**Kick-off: pallet-carrying mobile robot**

A paper wholesaler wants to stop moving pallets by hand truck between its stations. We will build a driverless robot that carries one Euro pallet and passes it over its long side to the station's own conveyor, or takes one from it.

**Load.** One pallet, 1,200 x 800 mm, up to 1,200 kg with its load, stacked up to 1.2 m high on the pallet. The wood runners lie along the robot. Station conveyors stand 714 mm above the floor, and place a pallet within 15 mm of the middle lengthwise. A hand-over takes 6 s at most.

**Room.** At most 950 mm wide and 1,650 mm long. It must turn round within a 1.75 m circle. Own mass under 500 kg, for the goods lift.

**Driving.** At least 1 m/s fully laden. Dry indoor concrete with paper dust, humps and dips of 10 mm under any one wheel, and joint edges of 3 mm.

**Duty.** Six hours between charges. It drives two thirds of the time, half of that laden. The site's docks give 58 V and 40 A to two plates at the middle of the robot's left side, 90 mm apart and 273 mm above the floor. The dock's contacts reach 50 mm into the side.

**People.** They walk in the same aisles. ISO 3691-4 applies to the robot, and EN 619 to whatever moves the pallet. Staff must be able to push a stranded robot away, even with a flat battery.

**Making.** 250 a year, in our own sheet-metal and machine shop. That number doesn't pay for moulds or press tools, and welding is by hand in jigs.

The designer's answer:

**What the wheels have to carry**

I allow 400 kg for the robot, so 1,600 kg rolls. At a rolling resistance of 0.02 that takes 1,600 x 9.81 x 0.02 = 314 N. The hardest pull is both front casters against a 3 mm joint edge. The worst load on one side comes during a hand-over, when the pallet moves out over the long side.

**Turning inside 1.75 m**

A steered wheel with a fixed axle 480 mm behind the middle would swing the far corner at 1.21 m, a 2.4 m circle. I put two driven wheels at mid-length and steer by their speed difference. The robot then turns about its own centre, and its outermost corner, 412 mm across and 660 mm along, sweeps 1.56 m. Four twin-wheel casters hold up the ends.

**Keeping the driven wheels on an uneven floor**

Six wheels on a rigid frame would leave a driven wheel hanging over a dip. Crossing a joint edge laden takes 2,100 N, which at a friction of 0.5 needs 430 kg on the driven wheels. Springs that strong would lift the empty robot off its casters. So each driven wheel shares a rocker with the front caster on its side. The pivot is 200 mm ahead of the wheel and 280 mm behind the caster, and the wheel gets about 280/480 of the rocker's load: some 330 kg laden, with 235 kg on each caster, or 265 on a front one as it trails.

A 10 mm hump or dip under a driven wheel turns the rocker 1.7° against the frame. Buffers stop it at 3° wheel up and 2° caster up. The front buffer also catches the frame if it pitches forward.

Just before tipping sideways, everything stands on one side: about 660 kg on the wheel, rated 800, and up to 530 kg on a caster, rated 600. The 80 x 60 x 5 rocker tube is weakest at its pivot hole, where only the flanges count. There 420 kg at 325 mm gives 1.3 kN·m over 20 cm³, about 67 MPa in S355. The 30 mm pins run in PTFE-lined bushes at 11.1 kN / (2 x 30 x 26 mm) = 7 MPa.

**Wheel drives between the sides**

A 400 W servo motor, 1.27 N·m at 3,000 rpm, drives a 28:1 planetary gearbox inside each 200 mm wheel. That gives 33 N·m, 122 N·m at peak, and 1.12 m/s. Steady laden driving takes 16 N·m a wheel. The joint edge takes about 2,100 N in all, and the peak gives 2,440 N. Swinging the laden casters round for a turn on the spot may take 90 N·m a wheel, an estimate to be tested. With brake and encoder each motor is 144 mm long, and the two end 41 mm apart in the middle, at a track of 450 mm.

**Moving a pallet across its runners**

The pallet travels square to its runners. Full-width rollers would need a drive to most of them, because the runners touch only a few at a time. Carrying chains would need oil right under the paper. I use two 204 mm belts under the outer rows of blocks, and twelve free rollers under the middle row. At a pitch of 67 mm the 145 mm middle runner always lies on two.

If each belt carries 400 kg and slides on its glide strip at 0.25, it needs 980 N, or 43 N·m at the drum. A second pair of the same motors, with 50:1 gearboxes and 1:1 chains, gives 57 N·m, 95 at peak. At the peak the chain pulls 95 N·m / 28.5 mm = 3.3 kN, and the gearbox takes 4. With rubber lagging at 0.35 and 2.2 kN of tension in each run, a drum passes 2.2 kN, which matches that peak. The tight run then reaches 16.2 N/mm in a belt rated 18.

**Tipping at the station**

With the casters trailing straight, the wheels stand about 240 mm to each side of the middle. With no station under it, a full pallet tips the robot when 1,200 x feed / 1,600 = 240, so after 320 mm. More track would help, but the casters already swing as wide as the body allows. So the belts get torque only when the wheels stand braked and a side scanner recognises the station. An empty field of view isn't enough, because there they could run the pallet out over the bare floor.

With the robot's own centre of mass taken at 350 mm, the laden one lies about 1,170 mm up. It tips sideways at 240/1,170 = 0.21 g, so the safety controller holds cornering to 0.8 m/s².

**Steel where the load passes, sheet around it**

At 250 a year, almost everything is laser-cut and folded, sawn from stock, or turned. The carrier frame is welded mainly from 6.35 mm plate: S355 for the webs that carry the rockers, S235 for the folded bulkheads and end plates. The holes that take the conveyor's frame are made in a jig after welding. The conveyor stands on its own frame of 50 mm square tube, held by eight M12 screws and two dowels, so both halves can be built side by side. The end covers are 3 mm aluminium rolled to R140. Two bridges across the scanner slot keep each one true while it is rolled, and are then routed out.

**Seeing people and stopping**

Two scanners at opposite corners could cover all sides. I take four, one per side, because the side ones then face the station squarely. On a trip the motors brake at 1 m/s², in 0.63 m, plus 0.11 m for each 0.1 s of response; the scanners' protective fields reach 3 m. The spring-applied brakes alone give 3.2 x 28 = 90 N·m a wheel, or 1.1 m/s². Guards stand 2.5 mm off each belt end.

**Power and cables**

Sixteen lithium iron phosphate cells suit a 58 V dock: 51.2 V, 40 Ah, 2 kWh. Power runs mostly along the right side and signals mostly along the left. Motor cables hang in loops to the rockers, and the conveyor is fed through three rubber bushes in the deck and its hatches. A filtered fan blows into the electrics bay. The wheel brakes are released by a button held in the hand, on a 5 m cord that comes with the robot and plugs in at the rear; a spring-return key there would be out of reach for a tug's driver. A 24 V socket feeds the controls when the battery is flat, from a portable supply yet to be chosen.

**Assembly and service**

The rockers rise into the welded frame from below, and their pins go in from outside. Wheels pass through 212 mm openings in the side webs, behind doors that carry the side scanners. The battery slides in from the right, and the electronics plate comes down from above. Covers, deck and conveyor follow. Later, two hatches under the conveyor's top covers reach the screws of every unit on that plate.

**Check against the brief**

- Payload 1,200 kg: met in wheels, casters and rockers by the sums above; a proof load is to follow.
- Station height 714 mm: met unladen, with belts and rollers at 714; how far the laden tyres settle is to be measured.
- Pallet position: met, with 22 mm free at each end against 15; whether the robot stops within the other 7 is to be tested.
- Hand-over in 6 s: met by calculation; 812 mm at 0.18 m/s takes 4.5 s, and ramps of 0.12 m/s² or more fit in the rest.
- Width and length: met, 830 and 1,484 mm over the screw heads, of 950 and 1,650.
- Turning circle: met, 1.56 m.
- Mass: 400 kg is an estimate; to be weighed.
- Speed: met, 1.12 m/s against 1.
- Humps and joint edges: met by calculation; to be tested.
- Six hours: about 180 W for driving and 110 W for controls gives 7 h with a new battery; to be tested. Six hours take 85% of its capacity, so the age for changing it has to be worked out.
- Dock: met at the carrier's side; the plates lie 31 mm inside, and the contacts reach 50. The conveyor overhangs that side by 52 mm, so we must ask the site whether the dock fits under it.
- ISO 3691-4 and EN 619: missed as long as the belts can run a pallet out over the side away from the station, as told below; the rest is to be tested.
- Pushing by hand: to be tested empty, missed laden; a laden robot needs over 314 N, and 2,100 N at a joint edge, where even an empty one takes some 525 N. Before release, both ends need a coupling for a walk-behind electric tug, which the site would have to buy. The tug's hitch, and how its pull reaches the frame past the scanner, have to be worked out with the site.
- Making: no piece needs a mould or press tool; the edge rails' profile needs an extrusion die, still to be priced.

Weak spots still open:

- The edge rails stand only 2 mm above the belts, so friction and the brakes hold the pallet. A fully laden stop needs a friction of 0.11, a lighter one more. Before release the grip of dusty pallets must be measured, and the rails raised if it falls short.
- The frame stands on four points, so a twisted floor can lift a rear caster. Even then the lighter rocker keeps a fifth of the weight. If tests show a tall load rocking too far, the rear casters need a pivoting beam.

The gravest one: at a station, the belts can still run the pallet the wrong way, out over the open side, and then a hand-over can tip the robot. Before release, the safety controller must cut their torque if that happens; whether the photocells are safe enough to report it has to be worked out. The model still lacks the tug couplings, this cut-off, and the hand-held brake release with its cord, of which it has only the socket.

design.py (build123d, millimetres) builds the pieces and their assembly, and ends with product, the parts list, where each made piece names the folder of its shop programs. Its other words: bodies: what moves as one, the first standing still; joins: how the copies of a body hold; joints: a tree, each at 0 in the pose drawn; stops: copies that meet at the end of a range; couples: gears, screws, belts and cables; rolls: how it runs on the floor; order: each copy with the way it comes from, and how far; show: about six seconds of the product at work; along: threaded on before the wire is fixed; carries: the load of its use; yearly: how many are made in a year; spec: the ratings, loads, sizes and flows of such a product; drives: what moves each axis; tools: tool points with their payload; unit: two parts of one bought reducer or screw; harnesses: wires and cables with their ends, holds and runs, cut to length. Part 1 of 4:

FILE: design.py
"""Pallet-carrying mobile robot: a differential-drive carrier on two rockers and two rear casters, under a twin-belt cross conveyor.

The robot faces -y, so +x is its left. Of paired copies the first is the left or the front one.
"""
import math

from build123d import *


T2, T3, T5, T6, T13 = 1.9, 3.04, 4.76, 6.35, 12.7  # stock sheet and plate
BEND_R = {T2: 2, T3: 3.2, T5: 6, T6: 8}  # inside radius on the brake
CLEAR = {3: 3.4, 4: 4.5, 5: 5.5, 6: 6.6, 8: 9, 10: 11, 12: 13.5}  # ISO 273 clearance holes
PITCH = {3: 0.5, 4: 0.7, 5: 0.8, 6: 1, 8: 1.25, 10: 1.5, 12: 1.75}
UP = (Align.CENTER, Align.CENTER, Align.MIN)
DOWN = (Align.CENTER, Align.CENTER, Align.MAX)
BOTH = (1, -1)


def sin(a):
    return math.sin(math.radians(a))


def cos(a):
    return math.cos(math.radians(a))


def tan(a):
    return math.tan(math.radians(a))


# Carrier, outside
HALF_W, HALF_L, SKIRT_Z, DECK_Z = 360, 732, 25, 342
CORNER_R = 140
CORNER_X, CORNER_Y = HALF_W - CORNER_R, HALF_L - CORNER_R
SEAM_Y, SEAM_GAP = 552, 2  # between end cover and side panels
NOSE_Z, NOSE_SLOPE = 288, 19
SLOT_Z0, SLOT_Z1, SLOT_END_Y = 137, 177, 605
NOTCH_TOP, NOTCH_FOOT, NOTCH_Z = 73, 44, 93  # half widths and floor of the scanner's notch
KICK_FOOT, KICK_TOP, KICK_Z, KICK_SCREW_Z = 146, 128, 46, 34
COVER_SCREW_Y, COVER_SCREW_Z = 578, (44, 197, 305)
LENS_WINDOW = [(13, 238), (17, 218), (50, 226), (59, 255)]  # degrees round the corner, height
GRILLE_WINDOW = [(12, 71), (17, 46), (56, 52), (63, 84)]
LENS_Z, GRILLE_Z, INSERT_H, INSERT_T, INSERT_ARC = 237, 65, 56, 3, 70
GRILLE_OPENINGS = [(13, 28, 4, 3), (43, 13, 24, 1)]  # start and arc in degrees, height, count: for the air and for the floor spot
VISOR_W, VISOR_H, VISOR_T, VISOR_SCREW_X = 202, 18, 8, 82
SIDE_SCREW_Y, SIDE_SCREW_Z = 408, (86, 264)
WINDOW_L, WINDOW_H, WINDOW_Z, POCKET_WALL, POCKET_SCREW = 172, 68, 264, 3, (62, -18)
CHANNEL_Y, CHANNEL_END_Y, CHANNEL_DEPTH, STRIP_SCREW_Y = 355, 75, 56, 59
RUB_LONG, RUB_SHORT, RUB_H, RUB_T = 552, 446, 36, 2
PANEL_L, PANEL_DROP = 166, 3  # along its slope; under the cover's rim
PANEL_SCREW_X, PANEL_SCREW_V, PANEL_BAR = 134, (32, 104), (20, 12)
DISPLAY_W, DISPLAY_H, DISPLAY_V = 162, 96, 73
BUTTON_X, BUTTON_V, BUTTON_PITCH, BUTTON_HOLE = 194, 84, 42, 22.3  # IEC 60947-5-1 holes
AERIAL_X, AERIAL_V = -110, 34
SMA_D, SMA_PITCH, SMA_FLAT, SMA_PLAY, SMA_TIP, AERIAL_UP = 6.35, 0.706, 5.9, 0.3, 8.5, 2.5  # 1/4-36 UNS bulkhead thread with one flat

# Load module, outside
MODULE_X, MODULE_Y = 412, 660
WALL_Z0, CREASE_Z, WALL_Z1, RIM_Z, RIM_Y = 349, 430, 678, 704, 378
RIM_TAB_W, RIM_TAB_Z = 68, 711
SIDE_SLOPE, END_SLOPE = 56, 50
WALL_RETURN, WALL_LEDGE, WALL_PLAY, WALL_RELIEF, CORNER_SCREW_X = 20, 30, 0.8, 2.5, 394  # flanges at the corners and under the edge rails
TRANSFER_Z = 714
EDGE_RAIL, CAP_W, CAP_H, CAP_T = 38, 50, 25, 3
RAIL_WALL, RAIL_FLOOR, RAIL_ROOF = 3, 11, 5
LEAD_IN_L, LEAD_IN_W, LEAD_IN_DEEP = 60, 15, 3  # it guides a pallet that comes in aside
CAP_Z1 = WALL_Z1 + EDGE_RAIL - LEAD_IN_DEEP  # under the transfer height
EDGE_RAIL_Y = MODULE_Y - EDGE_RAIL / 2
RIM_SCREW_Z, RAIL_END_SCREW_Y = 682, (-53, 0, 53)
SENSOR_BAR_Y, SENSOR_BAR_SCREWS = 305, 42
FOOT_SCREW_Y, FOOT_SCREW_S = (-235, -191, -70, 0, 70, 191, 235), 80  # S: down the slope from the crease
HANDLE_X, HANDLE_SPAN, HANDLE_S = 288, 96, 78
END_SCREW_X, END_SCREW_S = (266, 288), 101
CAMERA_W, CAMERA_H, CAMERA_DEEP, CAMERA_SCREWS = 90, 25, 25, 45
CAMERA_BACK, CAMERA_DROP = 15, 26  # its face, from the crease
CAMERA_TILT = 10  # upward, so that its 58 degree view clears the nose and takes in the load's height
CAMERA_WINDOW_S, CAMERA_WINDOW_L = 36, 46
CHIN_W, CHIN_T, CHIN_L, CHIN_S = 75, 15, 26, 70
CHIN_SCREWS, CHIN_TAP = 50, 9

# Frame
FRAME_Z0, WELD_PLAY = 32, 1.5  # the play lies between welded pieces and the covers
FRAME_Z1 = DECK_Z - T2 - T13
END_PLATE_Y, END_PLATE_Z1 = 604, 325
BULKHEAD_Y, MIDDLE_WALL_Y = 360, 115
ARCH_Z, HALVING_Z, HALVING_PLAY = 232, 295, 0.5
SHELF_Z = 238  # the electronics plate lies here
TOP_RAIL_X0, TOP_RAIL_X1, DECK_Y = 245, 345, 572
MOUNT_X, MOUNT_Y, DOWEL_Y = 320, (-440, -160, 160, 440), 300
DOWEL_D, DOWEL_PRESS, DOWEL_SLIP = 10, 9.97, 10.2
SCANNER_Z, SCANNER_OUT, SCANNER_SCREW_Z, SCANNER_SCREWS = 96, 48, 71, 50
BATTERY_L, BATTERY_W, BATTERY_H, BATTERY_Y, BATTERY_Z = 440, 195, 175, 240, 50
BATTERY_SCREWS, BATTERY_SCREW_Z, BATTERY_PLATE = 160, 244, (220, 212)
BATTERY_PINS, BATTERY_PIN_D, BATTERY_PIN_UP, BATTERY_STOP_H = 130, 12, 90, 182
GUIDE_L, GUIDE_W, GUIDE_LEAD, GUIDE_UP = 380, 20, 40, 14
BELLY_SCREW_Y = MIDDLE_WALL_Y - 20
DOOR_W, DOOR_Z1, DOOR_OPENING, DOOR_SCREW_Y, DOOR_SCREW_Z = 230, 210, 212, 102, (44, 195)  # the wheel comes off through the opening
JACK_NOTCH = (64, 8)
STRIP_Z, STRIP_LUG_X = (SLOT_Z0 + SLOT_Z1) / 2, 334
SHELF_X, SHELF_Y, SHELF_SCREW_X, SHELF_SCREW_Y = 240, 350, 126, 340
GROMMET_HOLE, GROMMET_WALL = 40, 4
TRUNK_X, TRUNK_Z, NOSE_HOLE_Z = 200, 278, 240  # ways of the signal cables
SCANNER_HOLE_X, SCANNER_HOLE_Z, WEB_HOLE_Y = 138, 106, 170
DECK_HOLES = [(-125, 48), (0, -230), (50, 215)]  # in the deck, the front hatch and the rear hatch
HATCH_Y, HATCH, HATCH_OPENING, HATCH_SCREWS, HATCH_EAR = 216, (460, 284), (448, 272), (436, 232), 12
CLINCH = {5: (6.4, 8.7, 2), 6: (8.7, 11, 4)}  # self-clinching nuts: hole, diameter, height
FAN_AT, FAN_SIZE, FAN_T, FAN_HOLE, FAN_SCREWS = (275, 286), 60, 25, 55, 50
FILTER_W, FILTER_T, FILTER_COVER_H = FAN_SIZE + 4, 4, 7
SPOT_X, SPOT_Z, SPOT_SCREWS, SPOT_STEM, SPOT_L, SPOT_OUT, SPOT_DIP = 240, 96, 38, 24, 30, 60, 20  # OUT, DIP: degrees
SOUNDER_AT, SOUNDER_SCREWS = (-85, 88), 54
STAY_Z, STAY_TIE_X, STAY_TIE_Y = 50, 130, 680
LAMP_X, LAMP_L, LAMP_W, LAMP_SCREWS, BOARD_T, STANDOFF_H = 290, 80, 30, 70, 1.6, 10

# Running gear
WHEEL_D, WHEEL_W, RIM_D, RIM_RECESS, RIM_BORE, RIM_LIP = 200, 60, 160, 130, 40, 2
AXLE_Z = WHEEL_D / 2
ROCKER_X, ROCKER_W, ROCKER_H, ROCKER_WALL = 217, 80, 60, 5
ROCKER_SWING, NOSE_SWING = 3, 2  # wheel up, caster up; the second ends before the skirt meets the floor
CASTER_X, CASTER_Y, CASTER_H, CASTER_TRAIL, CASTER_D = 250, 480, 135, 45, 100
CASTER_AXLE_D, CASTER_TREAD, CASTER_CROWN = 20, (10, 43), 2
CASTER_PLATE, CASTER_HOLES = (135, 110, 8), (105, 80)  # EN 12532 top plate
PIVOT_Y, PIVOT_Z = -200, CASTER_H + T13 + ROCKER_H / 2
SIDE_TUBE_Y0, SIDE_TUBE_Y1, PAD_L = -525, -112, CASTER_PLATE[0] + 10
BOSS_HOLE, BOSS_D, BOSS_L, BUSH_D, BUSH_L, BUSH_FLANGE = 48, 47.8, 106, 34, 26, 2
PIN_D, PIN_PLAY, PIN_HOLE = 30, 0.04, 30.25
LUG_GAP = BOSS_L + 2 * BUSH_FLANGE + 1
BOSS_X = 209
WEB_X, INNER_WEB_X = BOSS_X + LUG_GAP / 2, BOSS_X - LUG_GAP / 2  # the faces toward the rocker
PIN_HEAD, PIN_L, KEEPER_DEPTH, KEEPER_W, KEEPER_SLOT, KEEPER_SCREWS = 12, 140, 5, 24, 5.1, 40
KEEPER_UP = PIN_D / 2 - KEEPER_DEPTH + KEEPER_W / 2 + 0.5
BUFFER_ARM, BUFFER_D, BUFFER_H, BUFFER_R, STOP_PLATE_Z = 70, 30, 18, 10, SHELF_Z - 2
NOSE_BUFFER_D, NOSE_BUFFER_H = 50, 20
STOP_PAD_Z = CASTER_H + T13 + (CASTER_Y + PIVOT_Y + NOSE_BUFFER_D / 2 - BUFFER_R) * tan(NOSE_SWING) + NOSE_BUFFER_H
WELL_L, WELL_Y = BULKHEAD_Y + MIDDLE_WALL_Y, (MIDDLE_WALL_Y - BULKHEAD_Y) / 2  # length and middle of the wheel wells
MOTOR_ARCH_W, MOTOR_ARCH_Z = 84, 150
DRIVE_X = ROCKER_X - ROCKER_W / 2  # outer face of the drive plate
GEAR_PILOT, GEAR_FLANGE, GEAR_PCD, HUB_D, HUB_FACE, HUB_PCD, WHEEL_IN, RIM_WEB = 84, 124, 106, 110, 64, 76, 18, 8
MOTOR_SQUARE, MOTOR_PILOT, MOTOR_PCD, MOTOR_L, BRAKE_L, ENCODER_L = 60, 50, 70, 80, 42, 22  # servo flange 60
WHEEL_RATIO, CONVEYOR_RATIO = 28, 50

# Conveyor
BEAM_X, BEAM_Z, BEAM_L, TUBE, TUBE_WALL = 265, 580, 1312, 50, 4
POST_Y, TIE_Z = (-500, 0, 500), 385
BASE_Z = DECK_Z + T5
BASE_RAIL_X, END_TAB_W, END_TAB_L = 232, 46, 28
BELT_Y, BELT_W, BELT_T = 485, 204, 3
DRUM_X, DRUM_D, DRUM_L, DRUM_BORE, DISC_Y = 350, 85, 208, 70, 95  # the drums float on their wave washers, clear of the beds' flanks
LAGGING_T = 3  # friction 0.35: with 2.2 kN of pretension in each run a drum passes 2.2 kN, and the belt bears 16.2 N/mm
SHELL_D = DRUM_D - 2 * LAGGING_T
CROWN, CROWN_L = 0.5, 55  # the drums' ends taper, which centres the belts
DRUM_Z = TRANSFER_Z - BELT_T - DRUM_D / 2
BED_W, BED_L, BED_FOOT, BED_FOOT_L, BED_SCREW, GLIDE_W, GLIDE_T = 226, 642, 37, 580, 29, 200, 1
BED_Z, BED_PAD, BED_PAD_HOLE = BEAM_Z + T13, (34, 40), 10
BLOCK_L, BLOCK_H, BLOCK_T, BLOCK_NOSE, BLOCK_R = 218, 72, 22, 48, 6  # the nose holds the nip guard 2.5 off the belt, EN 619
BLOCK_BORE, BLOCK_SCREWS, BLOCK_TRAVEL, BLOCK_TAP = 40, (62, 152), 10, 10
GUARD_DROP, GUARD_EAR, GUARD_GAP = 25, 23, 3  # DROP, EAR: from the drum's axis
REST_AT, REST_L, JACK_AT, JACK_L = 64, 40, 186, 35  # AT: from the drum's axis
JACK_OUT, JACK_DROP = 13, 8  # room for a spanner beside the bed and under the edge rail
BEARING_BORE, BEARING_D, BEARING_W, BEARING_RING, BEARING_RING_W = 25, 62, 17, 33.6, 15  # a 6205 with a spherical outer ring, in a steel aligning ring
SHOULDER = (BED_W + BEARING_W - BEARING_RING_W) / 2
WAVE_WASHER_OD, WAVE_WASHER_ID, WAVE_WASHER_T, WAVE_WASHER_HIGH = 61.6, 52.3, 0.7, 2.8  # 5.6 high when free; a pair takes up the bed's tolerance
SEAT_DEEP = BEARING_W + WAVE_WASHER_HIGH
SHAFT_D, JOURNAL_D, EXTENSION_D, SPROCKET_BORE, SHAFT_END_Y = 32, 25.01, 24.99, 25.01, 308
PARALLEL_KEY_B, PARALLEL_KEY_H, PARALLEL_KEY_L, PARALLEL_KEY_CHAMFER = 8, 7, 32, 0.3  # DIN 6885 A
KEY_DEPTH, KEY_TOP = 4, 15.8
BAR, BAR_TAP, WASHER_T = 16, 18, 1.6
CHAIN_Y, CHAIN_PITCH, CHAIN_ROLLER, CHAIN_LINKS, SPROCKET_TEETH, CHAIN_LEAN = 338, 12.7, 8.51, 44, 14, 7  # 08B-1
CHAIN_CENTRES, CHAIN_TAKE_UP = (CHAIN_LINKS - SPROCKET_TEETH) / 2 * CHAIN_PITCH, 6
SPROCKET_R, SPROCKET_HUB = CHAIN_PITCH / 2 / sin(180 / SPROCKET_TEETH), 41
SPROCKET_KEY, SPROCKET_SCREW = 10.5, 14  # from the plane of the teeth
GEARMOTOR_X, GEARMOTOR_Z = -DRUM_X + CHAIN_CENTRES * sin(CHAIN_LEAN), DRUM_Z - CHAIN_CENTRES * cos(CHAIN_LEAN)
GEARMOTOR_Y, GEARBOX_D, GEARBOX_L, GEARBOX_PCD = 305, 96, 95, 80
ROLLER_D, ROLLER_WALL, ROLLER_AXLE_D, ROLLER_AXLE_L, ROLLER_PLAY = 50, 3, 17, 144, 1
ROLLER_RAIL_W, RAIL_END_W = ROLLER_AXLE_L + ROLLER_PLAY + 2 * T3, 130
ROLLERS, ROLLER_PITCH = 12, 67  # the pallet's middle runner always lies on two at least
ROLLER_X = [((ROLLERS - 1) / 2 - k) * ROLLER_PITCH for k in range(ROLLERS)]
ROLLER_Z = TRANSFER_Z - ROLLER_D / 2
SENSOR_BAR_W, SENSOR_BAR_L = 13, 106
PHOTOCELL_IN, PHOTOCELL_W, PHOTOCELL_H, PHOTOCELL_T, PHOTOCELL_SCREWS = 55, 40, 36, 20, 26  # IN: from between the wall's screws
PHOTOCELL_X = MODULE_X - T2 - SENSOR_BAR_W - PHOTOCELL_T / 2  # all four see a runner while the pallet is within the module's outline
PHOTOCELL_STAGGER = 74  # one of each side's two stands under the runner's inner edge, so that no gap in the pallet's deck lies over both
PHOTOCELL_SEATS = [(PHOTOCELL_IN - SENSOR_BAR_Y, 0), (SENSOR_BAR_Y - PHOTOCELL_IN, PHOTOCELL_STAGGER)]  # along the wall, and inward
EDGE_POST_Y = 647
TOP_COVER_Z, TOP_COVER_Y, TOP_COVER_W, TOP_COVER_L, TOP_COVER_SCREWS = 706, 224, 282, 812, 160
LIFTING_LUG_W, LIFTING_EYE_D, LIFTING_EYE_UP = 60, 28, 36

# Electrics
GEAR_Z, EAR_T, EAR = SHELF_Z + T5, 3, 7  # the units stand here, on ears with M4 screws
TERMINAL_H, STUD_L, LINK_PITCH = 46, 12, 45
POCKET_TERMINALS, TERMINAL_SHELF, TERMINAL_WINDOW = [(20, -2, -16), (-20, -2, -16)], (60, 14, 24), (80, 44)
FUSE_AT, FUSE_STUDS, CONTACTOR_STUDS = (-182, -140), (40, 50), 30
CONTACTOR_AT = [(FUSE_AT[0] - FUSE_STUDS[0] / 2, FUSE_AT[1] - FUSE_STUDS[1] / 2 + CONTACTOR_STUDS / 2 - k * (LINK_PITCH + CONTACTOR_STUDS)) for k in (1, 2)]
FUSE_SCREWS, CONTACTOR_SCREWS = [(-16, 44), (16, -44)], [(-16, 33), (16, -33)]
DRIVE_STUDS = [(-72, -52), (-72, -12)]  # B+ and B- of the wheel controller
BOARD_AT, BOARD_L, BOARD_W, BOARD_SCREWS = (40, 290), 150, 76, (140, 66)
CONTROLLER_SHELF_Z = TIE_Z + TUBE / 2
# Boxed units: place, size, and sockets (face, distance along it, height or y on top, plug)
UNITS = {
    "Wheel controller": ((0, -263, GEAR_Z), (180, 146, TERMINAL_H), {
        "left motor": ("+y", 72, 32, "M17 6"), "right motor": ("+y", -72, 32, "M17 6"),
        "left encoder": ("+y", 34, 24, "M12 8"), "right encoder": ("+y", -34, 24, "M12 8"),
        "can": ("+x", 40, 30, "Micro-Fit 2x3"), "stop": ("-x", 55, 12, "Micro-Fit 2x4"), "speed": ("+y", 0, 36, "Micro-Fit 2x5"),
        "link": ("+z", -6, 33, "XT30 2"), "bus": ("+z", 7, 33, "Micro-Fit 2x3")}),
    "Computer": ((15, 90, GEAR_Z), (130, 96, 48), {
        "can": ("+x", -36, 30, "Micro-Fit 2x3"), "display": ("+x", -12, 12, "USB-A"),
        "front aerial": ("+x", 12, 12, "SMA"), "rear aerial": ("+x", 34, 34, "SMA"),
        "front camera": ("-x", -33, 36, "USB-A"), "rear camera": ("-x", -11, 36, "USB-A"),
        "network": ("-x", 20, 36, "RJ45"), "supply": ("+z", -50, 30, "Micro-Fit 2x2"), "battery": ("+z", -50, 10, "Micro-Fit 2x3")}),
    "Safety controller": ((15, 195, GEAR_Z), (130, 96, 48), {
        "front": ("+x", -20, 12, "Micro-Fit 2x6"), "rear": ("+x", 20, 12, "Micro-Fit 2x5"), "stop": ("-x", -27, 12, "Micro-Fit 2x7"),
        "front data": ("+x", -30, 36, "RJ45"), "rear data": ("+x", 28, 36, "RJ45"), "network": ("-x", 16, 36, "RJ45"),
        "left": ("+x", 4, 36, "Micro-Fit 2x1"), "left data": ("+x", -12, 36, "RJ45"), "right": ("-x", 18, 12, "Micro-Fit 2x1"), "right data": ("-x", -2, 12, "RJ45"),
        "supply": ("+z", -20, 30, "JST XA 2"), "speed": ("+z", -15, -30, "Micro-Fit 2x4"), "module": ("+z", 35, 20, "M12 17")}),
    "Converter": ((-125, 290, GEAR_Z), (70, 90, 32), {"in": ("-y", -25, 12, "Mini-Fit 2x1"), "out": ("+z", 15, 0, "Mini-Fit 2x2")}),
    "Conveyor controller": ((30, 0, CONTROLLER_SHELF_Z + T5), (120, 130, 44), {
        "front motor": ("-x", -48, 26, "M17 6"), "front encoder": ("-x", -20, 26, "M12 8"),
        "rear motor": ("-x", 48, 26, "M17 6"), "rear encoder": ("-x", 20, 26, "M12 8"),
        "link": ("-y", -42, 20, "XT30 2"), "bus": ("-y", -18, 20, "Micro-Fit 2x3"), "safety": ("+y", 20, 20, "M12 17"),
        "eye 1": ("+z", 40, -45, "M8 4"), "eye 2": ("+z", 40, 45, "M8 4"), "eye 3": ("+z", -40, 45, "M8 4"), "eye 4": ("+z", -40, -45, "M8 4")}),
}
# Cable lanes on the electronics plate: x, and the y of each pair of tie slots
LANES = {"data": (160, (-20, -95, -305)), "safety": (190, (105, 5, -95, -305)), "lamps": (220, (230, 105, 5, -95, -305)),
         "rear": (190, (290,)), "aerial": (160, (280,)), "rear lamps": (220, (310,)),
         "stop": (-125, (110, 20, -90, -170)), "converter": (-165, (130, 20)), "scanner": (-187, (110, -20)), "power": (-212, (110, 10))}
CHARGE_LANE_Y, CHARGE_TIES = 24, (-75, 70)
TIE_SLOTS, NOSE_TIE_X, NOSE_TIE_Z = 11, 110, (205, 245)


def folded(points, t, r=None):
    """Section of a bent sheet: the points run along one face, and the metal lies to their left."""
    face = [Vector(*p) for p in points]
    left = [Vector(a.Y - b.Y, b.X - a.X).normalized() for a, b in zip(face, face[1:])]
    middle = [p + (a + b) * (t / 2 / (1 + a.dot(b))) for p, a, b in zip(face, left[:1] + left, left + left[-1:])]
    with BuildSketch(mode=Mode.PRIVATE) as section:
        with BuildLine():
            FilletPolyline(*middle, radius=(r or BEND_R[t]) + t / 2)
        trace(line_width=t)
    return section.sketch


def turned(*points):
    """Half section (radius, z) of a round piece."""
    with BuildSketch(Plane.XZ, mode=Mode.PRIVATE) as section:
        Polygon(*points, align=None)
    return section.sketch


def circles(plane, d, points):
    """A pattern of holes."""
    with BuildSketch(plane, mode=Mode.PRIVATE) as pattern:
        with Locations(*points):
            Circle(d / 2)
    return pattern.sketch


def both_sides(*points):
    """A symmetric outline from its right half, listed from the bottom up."""
    return [*points, *[(-x, y) for x, y in reversed(points)]]


def pair(x, y):
    return [(x, y), (-x, y)]


def corners(w, h):
    return [(a * w / 2, b * h / 2) for b in BOTH for a in BOTH]


def bolt_circle(d, count, start=0):
    return [(d / 2 * cos(start + k * 360 / count), d / 2 * sin(start + k * 360 / count)) for k in range(count)]


def box_section(w, h, wall):
    with BuildSketch(mode=Mode.PRIVATE) as section:
        RectangleRounded(w, h, 2 * wall)
        RectangleRounded(w - 2 * wall, h - 2 * wall, wall, mode=Mode.SUBTRACT)
    return section.sketch


def aim(at, way, across=None):
    """A place whose z points along way."""
    return Plane(origin=at, x_dir=across, z_dir=way).location


def slope_face(angle):
    """The outside of a module wall's sloping foot, with the crease at the origin and the wall facing -y; its y runs up the slope."""
    return Plane(origin=(0, 0, 0), x_dir=(1, 0, 0), z_dir=(0, -sin(angle), -cos(angle)))


# Covers of the carrier

def corner_window(outline):
    """A cutter that passes square through the cover's round corner."""
    middle = (outline[0][0] + outline[-1][0]) / 2
    with BuildPart(mode=Mode.PRIVATE) as cutter:
        for reach in (CORNER_R - 30, CORNER_R + 5):
            with BuildSketch(Plane(origin=(CORNER_X, 0, 0), x_dir=(cos(middle), sin(middle), 0), z_dir=(sin(middle), -cos(middle), 0)).offset(reach)):
                Polygon(*[(reach * tan(a - middle), z) for a, z in outline], align=None)
        loft(ruled=True)
    return cutter.part


def corner_rim():
    """A cutter for the rim, which climbs round the corner."""
    with BuildPart(mode=Mode.PRIVATE) as cutter:
        for a in range(0, 91, 10):
            with BuildSketch(Plane(origin=(CORNER_X, 0, 0), x_dir=(sin(a), -cos(a), 0), z_dir=(-cos(a), -sin(a), 0))):
                with Locations((CORNER_R, NOSE_Z + CORNER_R * (1 - cos(a)) * tan(NOSE_SLOPE))):
                    Rectangle(20, 70, align=(Align.CENTER, Align.MIN))
        loft()
    return cutter.part


def make_end_cover():
    """Origin on the floor, between the centres of its two corners."""
    back, shoulder = CORNER_Y - SEAM_Y, NOSE_Z + CORNER_R * tan(NOSE_SLOPE)
    with BuildPart() as cover:
        plan = folded([(-HALF_W, back), (-HALF_W, -CORNER_R), (HALF_W, -CORNER_R), (HALF_W, back)], T3, CORNER_R - T3)
        extrude(Plane.XY.offset(SKIRT_Z) * plan, DECK_Z - SKIRT_Z, dir=(0, 0, 1))
        with Locations((0, 0, NOSE_Z)):
            Box(2 * CORNER_X, 3 * CORNER_R, DECK_Z, align=UP, mode=Mode.SUBTRACT)
        for cutter in (corner_rim(), corner_window(LENS_WINDOW), corner_window(GRILLE_WINDOW)):
            add([cutter, cutter.mirror(Plane.YZ)], mode=Mode.SUBTRACT)
        with BuildSketch(Plane.YZ):
            Polygon((0, shoulder), (back, shoulder + back * tan(NOSE_SLOPE)), (0, DECK_Z + 20), align=None)
        extrude(amount=HALF_W, both=True, mode=Mode.SUBTRACT)
        with BuildSketch(Plane.XZ.offset(SLOT_END_Y - CORNER_Y)) as front:  # scanner slot with its notch, kick recess
            Polygon(*both_sides((NOTCH_FOOT, NOTCH_Z), (NOTCH_TOP, SLOT_Z0), (HALF_W, SLOT_Z0), (HALF_W, SLOT_Z1)), align=None)
            Polygon(*both_sides((KICK_FOOT, SKIRT_Z), (KICK_TOP, KICK_Z)), align=None)
            fillet(front.vertices().filter_by_position(Axis.Y, KICK_Z, NOTCH_Z), 10)
            with Locations(*pair(VISOR_SCREW_X, SLOT_Z1 + VISOR_H / 2)):
                Circle(CLEAR[4] / 2)
        extrude(amount=CORNER_R, mode=Mode.SUBTRACT)
        extrude(circles(Plane.YZ, CLEAR[5], [(CORNER_Y - COVER_SCREW_Y, z) for z in COVER_SCREW_Z]), HALF_W, both=True, mode=Mode.SUBTRACT)
    return cover.part


def corner_insert(openings=()):
    """A strip that lies inside a cover's corner, about the corner's centre."""
    r = CORNER_R - T3 - INSERT_T / 2
    with BuildPart() as insert:
        with BuildSketch(Plane.YZ, mode=Mode.PRIVATE) as section:
            with Locations((-r, 0)):
                Rectangle(INSERT_T, INSERT_H)
        revolve(section.sketch, Axis.Z, INSERT_ARC)
        extrude(section.sketch, -12)
        for start, arc, high, count in openings:
            with BuildSketch(Plane.YZ.rotated((0, 0, start))):
                with Locations((-r, 0)), GridLocations(0, 10, 1, count):
                    Rectangle(2 * INSERT_T, high)
            revolve(axis=Axis.Z, revolution_arc=arc, mode=Mode.SUBTRACT)
    return insert.part


def make_corner_lens():
    return corner_insert()


def make_corner_grille():
    return corner_insert(GRILLE_OPENINGS)


def make_kick_plate():
    with BuildPart() as plate:
        with BuildSketch():
            Rectangle(2 * KICK_FOOT + 30, 38, align=(Align.CENTER, Align.MIN))
            with Locations((0, KICK_SCREW_Z - SKIRT_Z)):
                Circle(CLEAR[4] / 2, mode=Mode.SUBTRACT)
        extrude(amount=T2)
    return plate.part


def make_visor():
    with BuildPart() as visor:
        with BuildSketch() as outline:
            Trapezoid(VISOR_W, VISOR_H, 60)
            fillet(outline.vertices(), 3)
            with Locations(*pair(VISOR_SCREW_X, 0)):
                Circle(CLEAR[4] / 2, mode=Mode.SUBTRACT)
        extrude(amount=VISOR_T)
    return visor.part


def side_panel(height, screw_z, cutout):
    """Origin on the outer face, at the edge of the scanner channel; the flange there roofs or floors the channel."""
    half, flange_y, bend = SEAM_Y - SEAM_GAP, CHANNEL_Y - 10, BEND_R[T2] + T2
    deep = CHANNEL_DEPTH + 14
    with BuildPart() as panel:
        extrude(Plane.XZ * folded([(-deep, 0), (0, 0), (0, height)], T2), flange_y, both=True)
        with BuildSketch():
            Polygon((-deep, CHANNEL_END_Y), (-14, flange_y), (-deep, flange_y), align=None)
            mirror(about=Plane.XZ)
        extrude(amount=T2, dir=(0, 0, 1), mode=Mode.SUBTRACT)
        with BuildSketch(Plane.YZ):
            Rectangle(2 * half, height, align=(Align.CENTER, Align.MIN))
            Rectangle(2 * flange_y + 6, 2 * bend + 3, mode=Mode.SUBTRACT)  # bend reliefs
        extrude(amount=-T2)
        extrude(Plane.YZ * cutout, deep, dir=(-1, 0, 0), mode=Mode.SUBTRACT)
        extrude(circles(Plane.YZ, CLEAR[6], pair(SIDE_SCREW_Y, screw_z)), -T2, mode=Mode.SUBTRACT)
    return panel.part


def make_upper_side_panel():
    with BuildSketch() as window:
        with Locations((0, WINDOW_Z - SLOT_Z1)):
            RectangleRounded(WINDOW_L, WINDOW_H, POCKET_WALL)
    return side_panel(DECK_Z - SLOT_Z1, SIDE_SCREW_Z[1] - SLOT_Z1, window.sketch)


def make_lower_side_panel():
    with BuildSketch() as notch:
        Polygon(*both_sides((64, -1), (64, 5), (46, SLOT_Z0 - SCANNER_Z)), align=None)
    return side_panel(SLOT_Z0 - SKIRT_Z, SLOT_Z0 - SIDE_SCREW_Z[0], notch.sketch)


def make_channel_strip():
    """One wall of the V that opens the side scanner's view, screwed on at both ends. Origin on the outer face, at the scanner."""
    foot, end, lug = WEB_X + T6 + T5 + T2 - HALF_W, SEAM_Y - SEAM_GAP, STRIP_LUG_X - HALF_W
    with BuildPart() as strip:
        plan = folded([(foot, STRIP_SCREW_Y - 11), (foot, CHANNEL_END_Y), (-CHANNEL_DEPTH, CHANNEL_END_Y), (0, CHANNEL_Y), (0, end), (lug - 9, end)], T2)
        extrude(plan, (SLOT_Z1 - SLOT_Z0) / 2 - 1, both=True)
        extrude(circles(Plane.YZ.offset(foot), CLEAR[5], [(STRIP_SCREW_Y, 0)]), -T2, mode=Mode.SUBTRACT)
        extrude(circles(Plane.XZ.offset(-end), CLEAR[5], [(lug, 0)]), T2, mode=Mode.SUBTRACT)
    return strip.part


def make_rub_strip():
    with BuildPart() as strip:
        with BuildSketch() as outline:
            Polygon(*both_sides((RUB_LONG / 2, 0), (RUB_SHORT / 2, RUB_H)), align=None)
            fillet(outline.vertices(), 2)
        extrude(amount=RUB_T)
    return strip.part


STOP_AT = (BUTTON_X + BUTTON_PITCH / 2, BUTTON_V - BUTTON_PITCH / 2)
START_AT = (BUTTON_X - BUTTON_PITCH / 2, BUTTON_V - BUTTON_PITCH / 2)
RESET_AT = (BUTTON_X + BUTTON_PITCH / 2, BUTTON_V + BUTTON_PITCH / 2)
RELEASE_AT, SERVICE_AT = (-STOP_AT[0], STOP_AT[1]), (-START_AT[0], START_AT[1])  # sockets for the hand-held brake release and for 24 V
PANEL_SCREWS = [p for v in PANEL_SCREW_V for p in pair(PANEL_SCREW_X, v)]


def sma_section(play=0):
    """The flat keeps an SMA coupler from turning in its panel."""
    with BuildSketch(mode=Mode.PRIVATE) as section:
        Circle((SMA_D + play) / 2)
        with Locations((SMA_FLAT + play / 2, 0)):
            Rectangle(SMA_D, SMA_D, mode=Mode.SUBTRACT)
    return section.sketch


def nose_panel(buttons, display):
    """Origin on the top face, at the cover's nose; y runs up the slope."""
    with BuildPart() as panel:
        with BuildSketch() as outline:
            Polygon(*both_sides((HALF_W - 4, 4), (HALF_W - 4, PANEL_L)), align=None)
            fillet(outline.vertices().group_by(Axis.Y)[0], CORNER_R + 1)
            with Locations(*buttons):
                Circle(BUTTON_HOLE / 2, mode=Mode.SUBTRACT)
            with Locations(*PANEL_SCREWS):
                Circle(CLEAR[4] / 2, mode=Mode.SUBTRACT)
            with Locations((AERIAL_X, AERIAL_V)):
                add(sma_section(SMA_PLAY), mode=Mode.SUBTRACT)
            if display:
                with Locations((0, DISPLAY_V)):
                    RectangleRounded(DISPLAY_W + 0.6, DISPLAY_H + 0.6, 2, mode=Mode.SUBTRACT)
        extrude(amount=-T3)
    return panel.part


def make_control_panel():
    return nose_panel([STOP_AT, START_AT, RESET_AT], display=True)


def make_rear_panel():
    return nose_panel([STOP_AT, RELEASE_AT, SERVICE_AT], display=False)


def make_button_plate():
    with BuildPart() as plate:
        with BuildSketch():
            RectangleRounded(2 * BUTTON_PITCH + 4, 2 * BUTTON_PITCH + 4, 8)
            with Locations((-BUTTON_X, -BUTTON_V)), Locations(STOP_AT, START_AT, RESET_AT):
                Circle(BUTTON_HOLE / 2, mode=Mode.SUBTRACT)
        extrude(amount=T2)
    return plate.part


# Walls of the load module. Each has its origin at the middle of the crease and faces -y.

def make_side_wall():
    """Each end is folded in behind the end wall, and has a tab that is screwed up under the edge rail."""
    drop, face, bend = CREASE_Z - WALL_Z0, slope_face(SIDE_SLOPE), BEND_R[T2] + T2
    run, inset = drop / sin(SIDE_SLOPE), drop / tan(END_SLOPE)
    top, ledge, end = RIM_TAB_Z - CREASE_Z, WALL_Z1 - T2 - CREASE_Z, MODULE_Y - T2 - WALL_PLAY
    half, shoulder = end - bend - WALL_RELIEF, ledge - bend - WALL_RELIEF
    tab = half - EDGE_RAIL_Y
    with BuildPart() as wall:
        extrude(Plane.YZ * folded([(0, top), (0, 0), (drop / tan(SIDE_SLOPE), -drop)], T2), half, both=True)
        with BuildSketch(Plane.XZ):
            with Locations(*pair(MODULE_Y, top)):  # notches for the belts
                RectangleRounded(2 * (MODULE_Y - RIM_Y), 2 * (RIM_TAB_Z - WALL_Z1), 3)
            with Locations((0, top)):  # the rim, between its two raised ends
                RectangleRounded(2 * (RIM_Y - RIM_TAB_W), 2 * (RIM_TAB_Z - RIM_Z), 3)
            with Locations(*pair(EDGE_RAIL_Y, shoulder)):
                Rectangle(2 * (tab + WALL_RELIEF), top, align=(Align.CENTER, Align.MIN))
            with Locations(*[(y, RIM_SCREW_Z - CREASE_Z) for y in RAIL_END_SCREW_Y]):
                Circle(CLEAR[4] / 2)
            with Locations(*pair(SENSOR_BAR_Y, RIM_SCREW_Z - CREASE_Z)), Locations(*pair(SENSOR_BAR_SCREWS / 2, 0)):
                Circle(CLEAR[5] / 2)
        extrude(amount=-T2, mode=Mode.SUBTRACT)
        fillet(wall.edges().filter_by(Axis.Y).group_by(Axis.Z)[-1], 3)
        corner = [extrude(Plane.YZ.offset(EDGE_RAIL_Y) * folded([(WALL_LEDGE, ledge), (0, ledge), (0, shoulder)], T2), tab, both=True),
                  extrude(Plane.XY.offset(bend) * folded([(half, 0), (end, 0), (end, WALL_RETURN)], T2), shoulder - bend, dir=(0, 0, 1))]
        mirror(corner, Plane.YZ)
        extrude(circles(Plane.XY.offset(ledge), CLINCH[6][0], pair(EDGE_RAIL_Y, MODULE_X - CORNER_SCREW_X)), -T2, mode=Mode.SUBTRACT)
        with BuildSketch(face):
            Polygon((MODULE_Y - inset, -run), (MODULE_Y, -run), (MODULE_Y, -2), align=None)
            mirror(about=Plane.YZ)
            with Locations(*[(y, -FOOT_SCREW_S) for y in FOOT_SCREW_Y]):
                Circle(CLEAR[4] / 2)
        extrude(amount=T2, dir=-face.z_dir, mode=Mode.SUBTRACT)
    return wall.part


RAIL_SCREWS = pair(BEAM_X, EDGE_POST_Y) + pair(CORNER_SCREW_X, EDGE_RAIL_Y)  # into the edge posts and the side walls' tabs
END_SCREWS = [p for x in END_SCREW_X for p in pair(x, -END_SCREW_S)]


def make_end_wall():
    drop, top, face = CREASE_Z - BASE_Z, WALL_Z1 - CREASE_Z, slope_face(END_SLOPE)
    half, run = MODULE_X - T2 - WALL_PLAY, drop / sin(END_SLOPE)
    foot, lip_end = half - drop / tan(SIDE_SLOPE) - 1, BASE_RAIL_X - 4
    with BuildPart() as wall:
        lip = MODULE_Y - DECK_Y + 26
        extrude(Plane.YZ * folded([(WALL_LEDGE, top), (0, top), (0, 0), (drop / tan(END_SLOPE), -drop), (lip, -drop)], T2), half, both=True)
        with BuildSketch(face):  # it fits between the side walls, and its lip between the base rails
            Polygon((lip_end, 2 - run), (lip_end, -2 * run), (half, -2 * run), (half, -2), (half - 2, -2), (foot, 2 - run), align=None)
            mirror(about=Plane.YZ)
        extrude(amount=lip, dir=-face.z_dir, mode=Mode.SUBTRACT)
        with Locations(*pair(half, 0)):  # reliefs at the crease
            Box(4, 20, 8, mode=Mode.SUBTRACT)
        with BuildSketch(face):
            with Locations((0, -CAMERA_WINDOW_S)):
                RectangleRounded(CAMERA_W + 4, CAMERA_WINDOW_L, 3)
            with Locations(*pair(HANDLE_X, -HANDLE_S)), Locations(*pair(HANDLE_SPAN / 2, 0)):
                Circle(CLEAR[5] / 2)
            with Locations(*END_SCREWS, *pair(CHIN_SCREWS / 2, -CHIN_S)):
                Circle(CLEAR[4] / 2)
        extrude(amount=-T2, mode=Mode.SUBTRACT)
        extrude(circles(Plane.XY.offset(top), CLEAR[6], [(x, MODULE_Y - y) for x, y in RAIL_SCREWS]), -T2, mode=Mode.SUBTRACT)
    return wall.part


def make_camera_guard():
    """Flat bar with two mitred ends, which lies on the slope under the camera; its y runs up the slope."""
    with BuildPart() as guard:
        with BuildSketch(Plane.YZ):
            Polygon((-CHIN_L / 2, 0), (CHIN_L / 2, 0), (CHIN_T + CHIN_L / 2, CHIN_T), (CHIN_T - CHIN_L / 2, CHIN_T), align=None)
        extrude(amount=CHIN_W / 2, both=True)
        extrude(circles(Plane.XY, 4, pair(CHIN_SCREWS / 2, 0)), CHIN_TAP, mode=Mode.SUBTRACT)
    return guard.part


def edge_rail_section():
    with BuildSketch(mode=Mode.PRIVATE) as section:
        Rectangle(EDGE_RAIL, EDGE_RAIL)
        with Locations((0, (RAIL_FLOOR - RAIL_ROOF) / 2)):
            Rectangle(EDGE_RAIL - 2 * RAIL_WALL, EDGE_RAIL - RAIL_FLOOR - RAIL_ROOF, mode=Mode.SUBTRACT)
        chamfer(section.vertices(), 1)
        with Locations(*pair(EDGE_RAIL / 2, 0)):
            Rectangle(1.4, 1.4, rotation=45, mode=Mode.SUBTRACT)  # marking groove
    return section.sketch


def make_edge_rail():
    """The pallet passes on its +y side."""
    half, end = EDGE_RAIL / 2, MODULE_X - CAP_T
    with BuildPart() as rail:
        extrude(Plane.YZ * edge_rail_section(), end, both=True)
        with BuildSketch(Plane.XY.offset(half)):
            Polygon((end - LEAD_IN_L, half), (end, half - LEAD_IN_W), (end, half), align=None)
            mirror(about=Plane.YZ)
        extrude(amount=LEAD_IN_DEEP, dir=(0, 0, -1), mode=Mode.SUBTRACT)
        screws = [(x, EDGE_RAIL_Y - y) for x, y in RAIL_SCREWS]
        extrude(circles(Plane.XY, CLEAR[6], screws), -EDGE_RAIL, mode=Mode.SUBTRACT)
        extrude(circles(Plane.XY, 11, screws), EDGE_RAIL, mode=Mode.SUBTRACT)
    return rail.part


def make_rail_cap():
    """Origin at its outer upper corner. It falls away where it reaches under the pallet's lane."""
    with BuildPart() as cap:
        with BuildSketch() as outline:
            Rectangle(CAP_W, CAP_H, align=(Align.MIN, Align.MAX))
            chamfer(outline.vertices().group_by(Axis.Y)[-1].sort_by(Axis.X)[-1], CAP_W - EDGE_RAIL)
            fillet(outline.vertices(), 2)
        extrude(amount=CAP_T)
    return cap.part


def make_top_cover():
    half, eye_y = TOP_COVER_W / 2, TOP_COVER_Y - SENSOR_BAR_Y + PHOTOCELL_IN
    notch_x, notch_y = DRUM_X - GUARD_EAR - BLOCK_TRAVEL, BELT_Y - BED_W / 2 - BLOCK_T - 2
    with BuildPart() as cover:
        extrude(Plane.YZ * folded([(half, -14), (half, T2), (-half, T2)], T2), TOP_COVER_L / 2, both=True)
        with BuildSketch():
            with Locations(*pair(TOP_COVER_L / 2, -half)):  # room for the nip guards
                RectangleRounded(TOP_COVER_L - 2 * notch_x, 2 * (TOP_COVER_Y + half - notch_y), 2)
            with Locations((PHOTOCELL_X, eye_y), (PHOTOCELL_STAGGER - PHOTOCELL_X, eye_y)):
                SlotOverall(32, 14, rotation=90)
        extrude(amount=T2, mode=Mode.SUBTRACT)
        extrude(circles(Plane.XY, CLEAR[5], corners(2 * BEAM_X, TOP_COVER_SCREWS)), T2, mode=Mode.SUBTRACT)
    return cover.part


def make_handle():
    """An inclined bow handle; its feet stand on z = 0."""
    half, leg = HANDLE_SPAN / 2, Vector(0, -sin(END_SLOPE), cos(END_SLOPE)) * 19
    with BuildPart() as handle:
        with BuildLine() as path:
            FilletPolyline((-half, 0, 7), leg + (-half, 0, 7), leg + (half, 0, 7), (half, 0, 7), radius=8)
        with BuildSketch(Plane(origin=(-half, 0, 7), z_dir=leg)):
            Circle(4.5)
        sweep(path=path.line)
        with Locations(*pair(half, 0)):
            Cylinder(5.5, 12, align=UP)
            Cylinder(5 / 2, 8, align=UP, mode=Mode.SUBTRACT)
    return handle.part


def make_pallet():  # EN 13698-1
    board, block = 22, 78
    runners = [(-350, 100), (0, 145), (350, 100)]
    with BuildPart() as pallet:
        for x, w in runners:
            with Locations((x, 0, 0)):
                Box(w, 1200, board, align=UP)
            with Locations((x, 0, board)), GridLocations(0, 527.5, 1, 3):
                Box(w, 145, block, align=UP)
        with Locations((0, 0, board + block)), GridLocations(0, 527.5, 1, 3):
            Box(800, 145, board, align=UP)
        for x, w in [(0, 145), *pair(164, 100), *pair(327.5, 145)]:
            with Locations((x, 0, 2 * board + block)):
                Box(w, 1200, board, align=UP)
    return pallet.part


# Frame: a MIG weldment of laser-cut plate. Flat plates lie on z = 0; holes at a thread's size are tapped

DOOR_SCREWS = [p for z in DOOR_SCREW_Z for p in pair(DOOR_SCREW_Y, z)]


def make_side_web():
    """Its x runs along the robot, its y is the height."""
    end, slot = END_PLATE_Y - T6, BULKHEAD_Y + T6 + HALVING_PLAY
    with BuildPart() as web:
        with BuildSketch():
            Polygon(*both_sides((BULKHEAD_Y, FRAME_Z0), (BULKHEAD_Y, HALVING_Z), (slot, HALVING_Z), (slot, SHELF_Z), (end, SHELF_Z), (end, 312), (DECK_Y, FRAME_Z1)), align=None)
            with Locations((BATTERY_Y, BATTERY_Z + BATTERY_H / 2)):
                RectangleRounded(BATTERY_W + 10, BATTERY_H + 2 * T3, 3, mode=Mode.SUBTRACT)
            with Locations((0, WINDOW_Z)):
                RectangleRounded(*TERMINAL_WINDOW, 8, mode=Mode.SUBTRACT)
            with Locations(FAN_AT):
                Circle(FAN_HOLE / 2, mode=Mode.SUBTRACT)
                with Locations(*corners(FAN_SCREWS, FAN_SCREWS)):
                    Circle(4 / 2, mode=Mode.SUBTRACT)
            with Locations((PIVOT_Y, PIVOT_Z)):
                Circle(PIN_HOLE / 2, mode=Mode.SUBTRACT)
            with Locations(*pair(WEB_HOLE_Y, TRUNK_Z)):
                Circle(GROMMET_HOLE / 2, mode=Mode.SUBTRACT)
            with Locations(*[(PIVOT_Y + y, z) for y, z in pair(KEEPER_SCREWS / 2, PIVOT_Z + KEEPER_UP)], *DOOR_SCREWS, *pair(POCKET_SCREW[0], WINDOW_Z + POCKET_SCREW[1])):
                Circle(6 / 2, mode=Mode.SUBTRACT)
            with Locations((0, AXLE_Z)):
                Circle(DOOR_OPENING / 2, mode=Mode.SUBTRACT)
            with Locations((PIVOT_Y, FRAME_Z0)):  # seat for a toe jack
                RectangleRounded(JACK_NOTCH[0], 2 * JACK_NOTCH[1], 4, mode=Mode.SUBTRACT)
            with Locations((BATTERY_Y, BATTERY_SCREW_Z)), Locations(*pair(BATTERY_SCREWS / 2, 0)):
                Circle(6 / 2, mode=Mode.SUBTRACT)
        extrude(amount=T6)
    return web.part


def make_wheel_door():
    """It closes the side web's opening and carries the side scanner. Origin and axes as the side web's."""
    with BuildPart() as door:
        with BuildSketch():
            with Locations((0, (FRAME_Z0 + DOOR_Z1) / 2)):
                RectangleRounded(DOOR_W, DOOR_Z1 - FRAME_Z0, 6)
            for d, places in [(CLEAR[6], DOOR_SCREWS), (6, pair(SCANNER_SCREWS / 2, SCANNER_SCREW_Z)), (5, pair(STRIP_SCREW_Y, STRIP_Z))]:
                with Locations(*places):
                    Circle(d / 2, mode=Mode.SUBTRACT)
        extrude(amount=T5)
    return door.part


def make_inner_web():
    with BuildPart() as web:
        with BuildSketch():
            Polygon((-BULKHEAD_Y, FRAME_Z0), (MIDDLE_WALL_Y, FRAME_Z0), (MIDDLE_WALL_Y, SHELF_Z), (-BULKHEAD_Y, SHELF_Z), align=None)
            with Locations((0, FRAME_Z0)):  # the motor hangs in this arch
                RectangleRounded(MOTOR_ARCH_W, 2 * (MOTOR_ARCH_Z - FRAME_Z0), 8, mode=Mode.SUBTRACT)
            with Locations((PIVOT_Y, PIVOT_Z)):
                Circle(PIN_HOLE / 2, mode=Mode.SUBTRACT)
        extrude(amount=T6)
    return web.part


def bulkhead(openings):
    """Origin on the floor, under its inner face. The side panels screw to its flanges."""
    half, flange = HALF_W - T2, BULKHEAD_Y - SIDE_SCREW_Y - 18
    with BuildPart() as wall:
        extrude(Plane.XY.offset(FRAME_Z0) * folded([(half, flange), (half, 0), (-half, 0), (-half, flange)], T6), FRAME_Z1 - FRAME_Z0, dir=(0, 0, 1))
        with BuildSketch(Plane.XZ):
            with Locations(*pair(WEB_X + T6 / 2, FRAME_Z1)):  # halving slots for the side webs
                Rectangle(T6 + HALVING_PLAY, 2 * (FRAME_Z1 - HALVING_Z))
            add(openings)
        extrude(amount=T6, mode=Mode.SUBTRACT)
        extrude(circles(Plane.YZ, 6, [(BULKHEAD_Y - SIDE_SCREW_Y, z) for z in SIDE_SCREW_Z]), half, both=True, mode=Mode.SUBTRACT)
    return wall.part


def make_bulkhead():
    with BuildSketch() as openings:
        with Locations(*pair(ROCKER_X - 1, FRAME_Z0)):  # arches for the rockers
            RectangleRounded(ROCKER_W + 10, 2 * (ARCH_Z - FRAME_Z0), 10)
        with Locations((TRUNK_X, TRUNK_Z)):
            Circle(GROMMET_HOLE / 2)
        with Locations((0, FAN_AT[1])), GridLocations(0, 15, 1, 4):  # the cooling air leaves here
            SlotOverall(FAN_SIZE, 7)
    return bulkhead(openings.sketch)


def make_rear_bulkhead():
    with BuildSketch() as openings:
        with Locations((-TRUNK_X, TRUNK_Z)):
            Circle(GROMMET_HOLE / 2)
    return bulkhead(openings.sketch)


SPOT_SEATS = [Pos(SPOT_X, SPOT_Z) * Rot(0, 0, -SPOT_DIP), Pos(-SPOT_X, SPOT_Z) * Rot(0, 0, 180 + SPOT_DIP)]
WARNER_SCREWS = [tuple((seat * Pos(0, s * span / 2)).position)[:2] for seat, span in [*zip(SPOT_SEATS, 2 * [SPOT_SCREWS]), (Pos(SOUNDER_AT), SOUNDER_SCREWS)] for s in BOTH]


def make_end_plate():
    """Origin on the floor, under its outer face. The end cover screws to its flanges."""
    half, flange = HALF_W - T3, END_PLATE_Y - SEAM_Y - 2
    with BuildPart() as plate:
        extrude(Plane.XY.offset(FRAME_Z0) * folded([(-half, flange), (-half, 0), (half, 0), (half, flange)], T6), END_PLATE_Z1 - FRAME_Z0, dir=(0, 0, 1))
        with BuildSketch(Plane.XZ):
            with Locations(*pair(TRUNK_X, NOSE_HOLE_Z), *pair(SCANNER_HOLE_X, SCANNER_HOLE_Z)):
                Circle(GROMMET_HOLE / 2)
            with Locations(*pair(298, GRILLE_Z + 20)):  # cooling air, on its way to the grilles
                SlotOverall(76, 40, rotation=90)
            with Locations(*WARNER_SCREWS):
                Circle(4 / 2)
            with Locations(*pair(SCANNER_SCREWS / 2, SCANNER_SCREW_Z)):
                Circle(6 / 2)
            with Locations(*[p for z in NOSE_TIE_Z for p in pair(NOSE_TIE_X, z)], (60, NOSE_TIE_Z[0])), GridLocations(0, TIE_SLOTS, 1, 2):
                SlotOverall(10, 5)
            with Locations(*pair(LAMP_X, LENS_Z)), Locations(*pair(LAMP_SCREWS / 2, 0)):
                Circle(3 / 2)
        extrude(amount=-T6, mode=Mode.SUBTRACT)
        extrude(circles(Plane.YZ, 5, [(END_PLATE_Y - COVER_SCREW_Y, z) for z in COVER_SCREW_Z]), half, both=True, mode=Mode.SUBTRACT)
    return plate.part


def make_middle_wall():
    with BuildPart() as wall:
        with BuildSketch():
            Rectangle(2 * WEB_X, SHELF_Z - FRAME_Z0)
            RectangleRounded(220, 110, 20, mode=Mode.SUBTRACT)
        extrude(amount=T6)
    return wall.part


def make_cross_lug():
    """Two of them hold the rear caster pads between their feet; the side webs stand on their shoulders."""
    foot, toe = CASTER_H + 4, CASTER_X + PAD_L / 2
    with BuildPart() as lug:
        with BuildSketch():
            Polygon(*both_sides((140, SHELF_Z), (toe - PAD_L, foot), (toe, foot), (toe, foot + 20), (WEB_X + 2 * T6, SHELF_Z), (WEB_X, SHELF_Z), (WEB_X, FRAME_Z1)), align=None)
            with Locations(*pair(TRUNK_X, TRUNK_Z)):
                Circle(GROMMET_HOLE / 2, mode=Mode.SUBTRACT)
        extrude(amount=T6)
    return lug.part

def flat_plate(w, h, t, *holes):
    """A rectangular plate; holes: (diameter, places) each."""
    with BuildPart() as plate:
        with BuildSketch():
            Rectangle(w, h)
            for d, places in holes:
                with Locations(*places):
                    Circle(d / 2, mode=Mode.SUBTRACT)
        extrude(amount=t)
    return plate.part


TOP_RAIL_X = (TOP_RAIL_X0 + TOP_RAIL_X1) / 2


def make_top_rail():
    x = MOUNT_X - TOP_RAIL_X
    return flat_plate(TOP_RAIL_X1 - TOP_RAIL_X0, 2 * DECK_Y, T13, (12, [(x, y) for y in MOUNT_Y]), (DOWEL_PRESS, [(x, DOWEL_Y)]))


BAY_W, BAY_Y = BULKHEAD_Y - MIDDLE_WALL_Y - T6, (BULKHEAD_Y + MIDDLE_WALL_Y + T6) / 2
BATTERY_END_X = BATTERY_L - WEB_X - T6


def make_battery_tray():
    return flat_plate(2 * WEB_X, BAY_W, T3)


def make_battery_guide():
    """Its edge y = 0 is welded to the bay's wall."""
    with BuildPart() as guide:
        with BuildSketch():
            Polygon(*both_sides((GUIDE_L / 2, 0), (GUIDE_L / 2, GUIDE_W / 2), (GUIDE_L / 2 - GUIDE_LEAD, GUIDE_W)), align=None)
        extrude(amount=T5)
    return guide.part


def make_battery_stop():
    """It takes the pins on the battery's far end, and shuts off the rest of the bay. Origin on the tray."""
    with BuildPart() as stop:
        extrude(Plane.XZ * folded([(WEB_X - BATTERY_END_X - 1, BATTERY_STOP_H), (0, BATTERY_STOP_H), (0, 0)], T3), BAY_W / 2, both=True)
        extrude(circles(Plane.YZ, BATTERY_PIN_D + 0.5, [(BATTERY_Y - BAY_Y + s * BATTERY_PINS / 2, BATTERY_PIN_UP) for s in BOTH]), T3, mode=Mode.SUBTRACT)
    return stop.part


def make_stop_plate():
    """It roofs the wheel well and carries the rocker's rear buffer."""
    return flat_plate(LUG_GAP, WELL_L, T6, (6, [(0, PIVOT_Y + BUFFER_ARM - WELL_Y)]))


def make_stop_post():
    return square_tube(FRAME_Z1 - STOP_PAD_Z - T6)


def make_stop_pad():
    return flat_plate(TUBE + 6, TUBE + 6, T6, (10, [(0, 0)]))


BELLY_SCREWS = pair(SHELF_SCREW_X, BELLY_SCREW_Y) + pair(SHELF_SCREW_X, -SHELF_SCREW_Y)


def make_belly_plate():
    return flat_plate(2 * (INNER_WEB_X - T6) - 1, WELL_L - 1, T2, (CLEAR[5], [(x, y - WELL_Y) for x, y in BELLY_SCREWS]))


def make_shelf_tab():
    return flat_plate(26, 2 * (BULKHEAD_Y - SHELF_SCREW_Y), T6, (5, [(0, 0)]))


def make_slot_plate():
    """Floor or roof of the scanner slot; origin as the end cover's."""
    inset = T3 + WELD_PLAY
    with BuildPart() as plate:
        with BuildSketch():
            RectangleRounded(2 * (HALF_W - inset), 2 * (CORNER_R - inset) + 0.2, CORNER_R - inset)
            with Locations((0, CORNER_Y - END_PLATE_Y)):
                Rectangle(2 * HALF_W, 2 * CORNER_R, align=(Align.CENTER, Align.MIN), mode=Mode.SUBTRACT)
            with Locations((0, CORNER_Y - END_PLATE_Y - 6)):
                RectangleRounded(2 * NOTCH_TOP, 2 * CORNER_R, 25, align=(Align.CENTER, Align.MAX), mode=Mode.SUBTRACT)
        extrude(amount=T3)
    return plate.part


def make_skirt_stay():
    """It floors the scanner's recess and backs the kick plate."""
    nose, top = HALF_L - T3 - T2, STAY_Z - KICK_SCREW_Z
    with BuildPart() as stay:
        extrude(Plane.YZ * folded([(nose - END_PLATE_Y, top), (0, top), (0, -8)], T5), CORNER_X - 20, both=True)
        with BuildSketch(Plane.XY.offset(top)):
            with Locations(*pair(STAY_TIE_X, nose - STAY_TIE_Y)), GridLocations(0, TIE_SLOTS, 1, 2):
                SlotOverall(9, 3.5)
        extrude(amount=-T5, mode=Mode.SUBTRACT)
        extrude(circles(Plane.XZ, 4, [(0, 0)]), -T5, mode=Mode.SUBTRACT)
    return stay.part


def make_panel_bar():
    """Flat bar under a nose panel, its end cut plumb to meet the end plate. Its y is the panel's."""
    def plumb(depth):
        return (HALF_L - END_PLATE_Y - (T3 + depth) * sin(NOSE_SLOPE)) / cos(NOSE_SLOPE)
    with BuildPart() as bar:
        with BuildSketch(Plane.YZ):
            Polygon((18, -PANEL_BAR[1]), (plumb(PANEL_BAR[1]), -PANEL_BAR[1]), (plumb(0), 0), (18, 0), align=None)
        extrude(amount=PANEL_BAR[0] / 2, both=True)
        with Locations(*[(0, v) for v in PANEL_SCREW_V]):
            Hole(4 / 2)
    return bar.part


def make_side_pocket():
    with BuildPart() as pocket:
        extrude(box_section(WINDOW_L + 2 * POCKET_WALL, WINDOW_H + 2 * POCKET_WALL, POCKET_WALL), HALF_W - T2 - WELD_PLAY - WEB_X - T6)
    return pocket.part


def hatch_opening():
    """Its corners stay, and hold the hatch's nuts."""
    with BuildSketch(mode=Mode.PRIVATE) as opening:
        Rectangle(HATCH_OPENING[0], HATCH_SCREWS[1] - 2 * HATCH_EAR)
        Rectangle(HATCH_SCREWS[0] - 2 * HATCH_EAR, HATCH_OPENING[1])
        fillet(opening.vertices(), 8)
    return opening.sketch


def make_deck():
    with BuildPart() as deck:
        with BuildSketch():
            RectangleRounded(2 * HALF_W - 8, 2 * DECK_Y, 4)
            with Locations(*[p for y in MOUNT_Y for p in pair(MOUNT_X, y)]):
                Circle(CLEAR[12] / 2, mode=Mode.SUBTRACT)
            with Locations((MOUNT_X, DOWEL_Y), (-MOUNT_X, -DOWEL_Y)):
                Circle(CLEAR[DOWEL_D] / 2, mode=Mode.SUBTRACT)
            with Locations(DECK_HOLES[0]):
                Circle(GROMMET_HOLE / 2, mode=Mode.SUBTRACT)
            with GridLocations(0, 2 * HATCH_Y, 1, 2):  # the electrics are reached here, through the module's top covers
                add(hatch_opening(), mode=Mode.SUBTRACT)
                with Locations(*corners(*HATCH_SCREWS)):
                    Circle(CLINCH[5][0] / 2, mode=Mode.SUBTRACT)
        extrude(amount=T2)
    return deck.part


def hatch(x, y):
    """It is drawn as the front one, with its cable hole at x, y."""
    with BuildPart() as lid:
        with BuildSketch():
            RectangleRounded(*HATCH, 10)
            with Locations(*corners(*HATCH_SCREWS)):
                Circle(CLEAR[5] / 2, mode=Mode.SUBTRACT)
            with Locations((x, y + HATCH_Y)):
                Circle(GROMMET_HOLE / 2, mode=Mode.SUBTRACT)
        extrude(amount=T2)
    return lid.part


def make_front_hatch():
    return hatch(*DECK_HOLES[1])


def make_rear_hatch():
    return hatch(*[-v for v in DECK_HOLES[2]])


def make_scanner_bracket():
    """Origin under the scanner's axis."""
    with BuildPart() as bracket:
        extrude(Plane.YZ * folded([(SCANNER_OUT, -36), (SCANNER_OUT, 0), (-24, 0)], T3), 40, both=True)
        with BuildSketch():  # on a wheel door the scanner sits at the slots' other end
            with Locations(*pair(SCANNER_SCREWS / 2, T5 / 2)):
                SlotCenterToCenter(T5, CLEAR[5], rotation=90)
        extrude(amount=-T3, mode=Mode.SUBTRACT)
        with BuildSketch(Plane.XZ.offset(-SCANNER_OUT)):  # slots level the scan plane
            with Locations(*pair(SCANNER_SCREWS / 2, SCANNER_SCREW_Z - SCANNER_Z)):
                SlotCenterToCenter(3, CLEAR[6], rotation=90)
        extrude(amount=T3, mode=Mode.SUBTRACT)
    return bracket.part


# Rockers

def make_side_rocker_tube():
    """It runs along x; the pivot is the y axis."""
    with BuildPart() as tube:
        extrude(Plane.YZ.offset(SIDE_TUBE_Y0 - PIVOT_Y) * box_section(ROCKER_W, ROCKER_H, ROCKER_WALL), SIDE_TUBE_Y1 - SIDE_TUBE_Y0)
        extrude(circles(Plane.XZ, BOSS_HOLE, [(0, 0)]), ROCKER_W, both=True, mode=Mode.SUBTRACT)
    return tube.part


def make_pivot_boss():
    with BuildPart() as boss:
        Cylinder(BOSS_D / 2, BOSS_L)
        Hole(BUSH_D / 2)
        chamfer(boss.edges().filter_by(GeomType.CIRCLE), 1)
    return boss.part


def make_caster_pad():
    return flat_plate(PAD_L, CASTER_PLATE[1], T13, (10, corners(*CASTER_HOLES)))
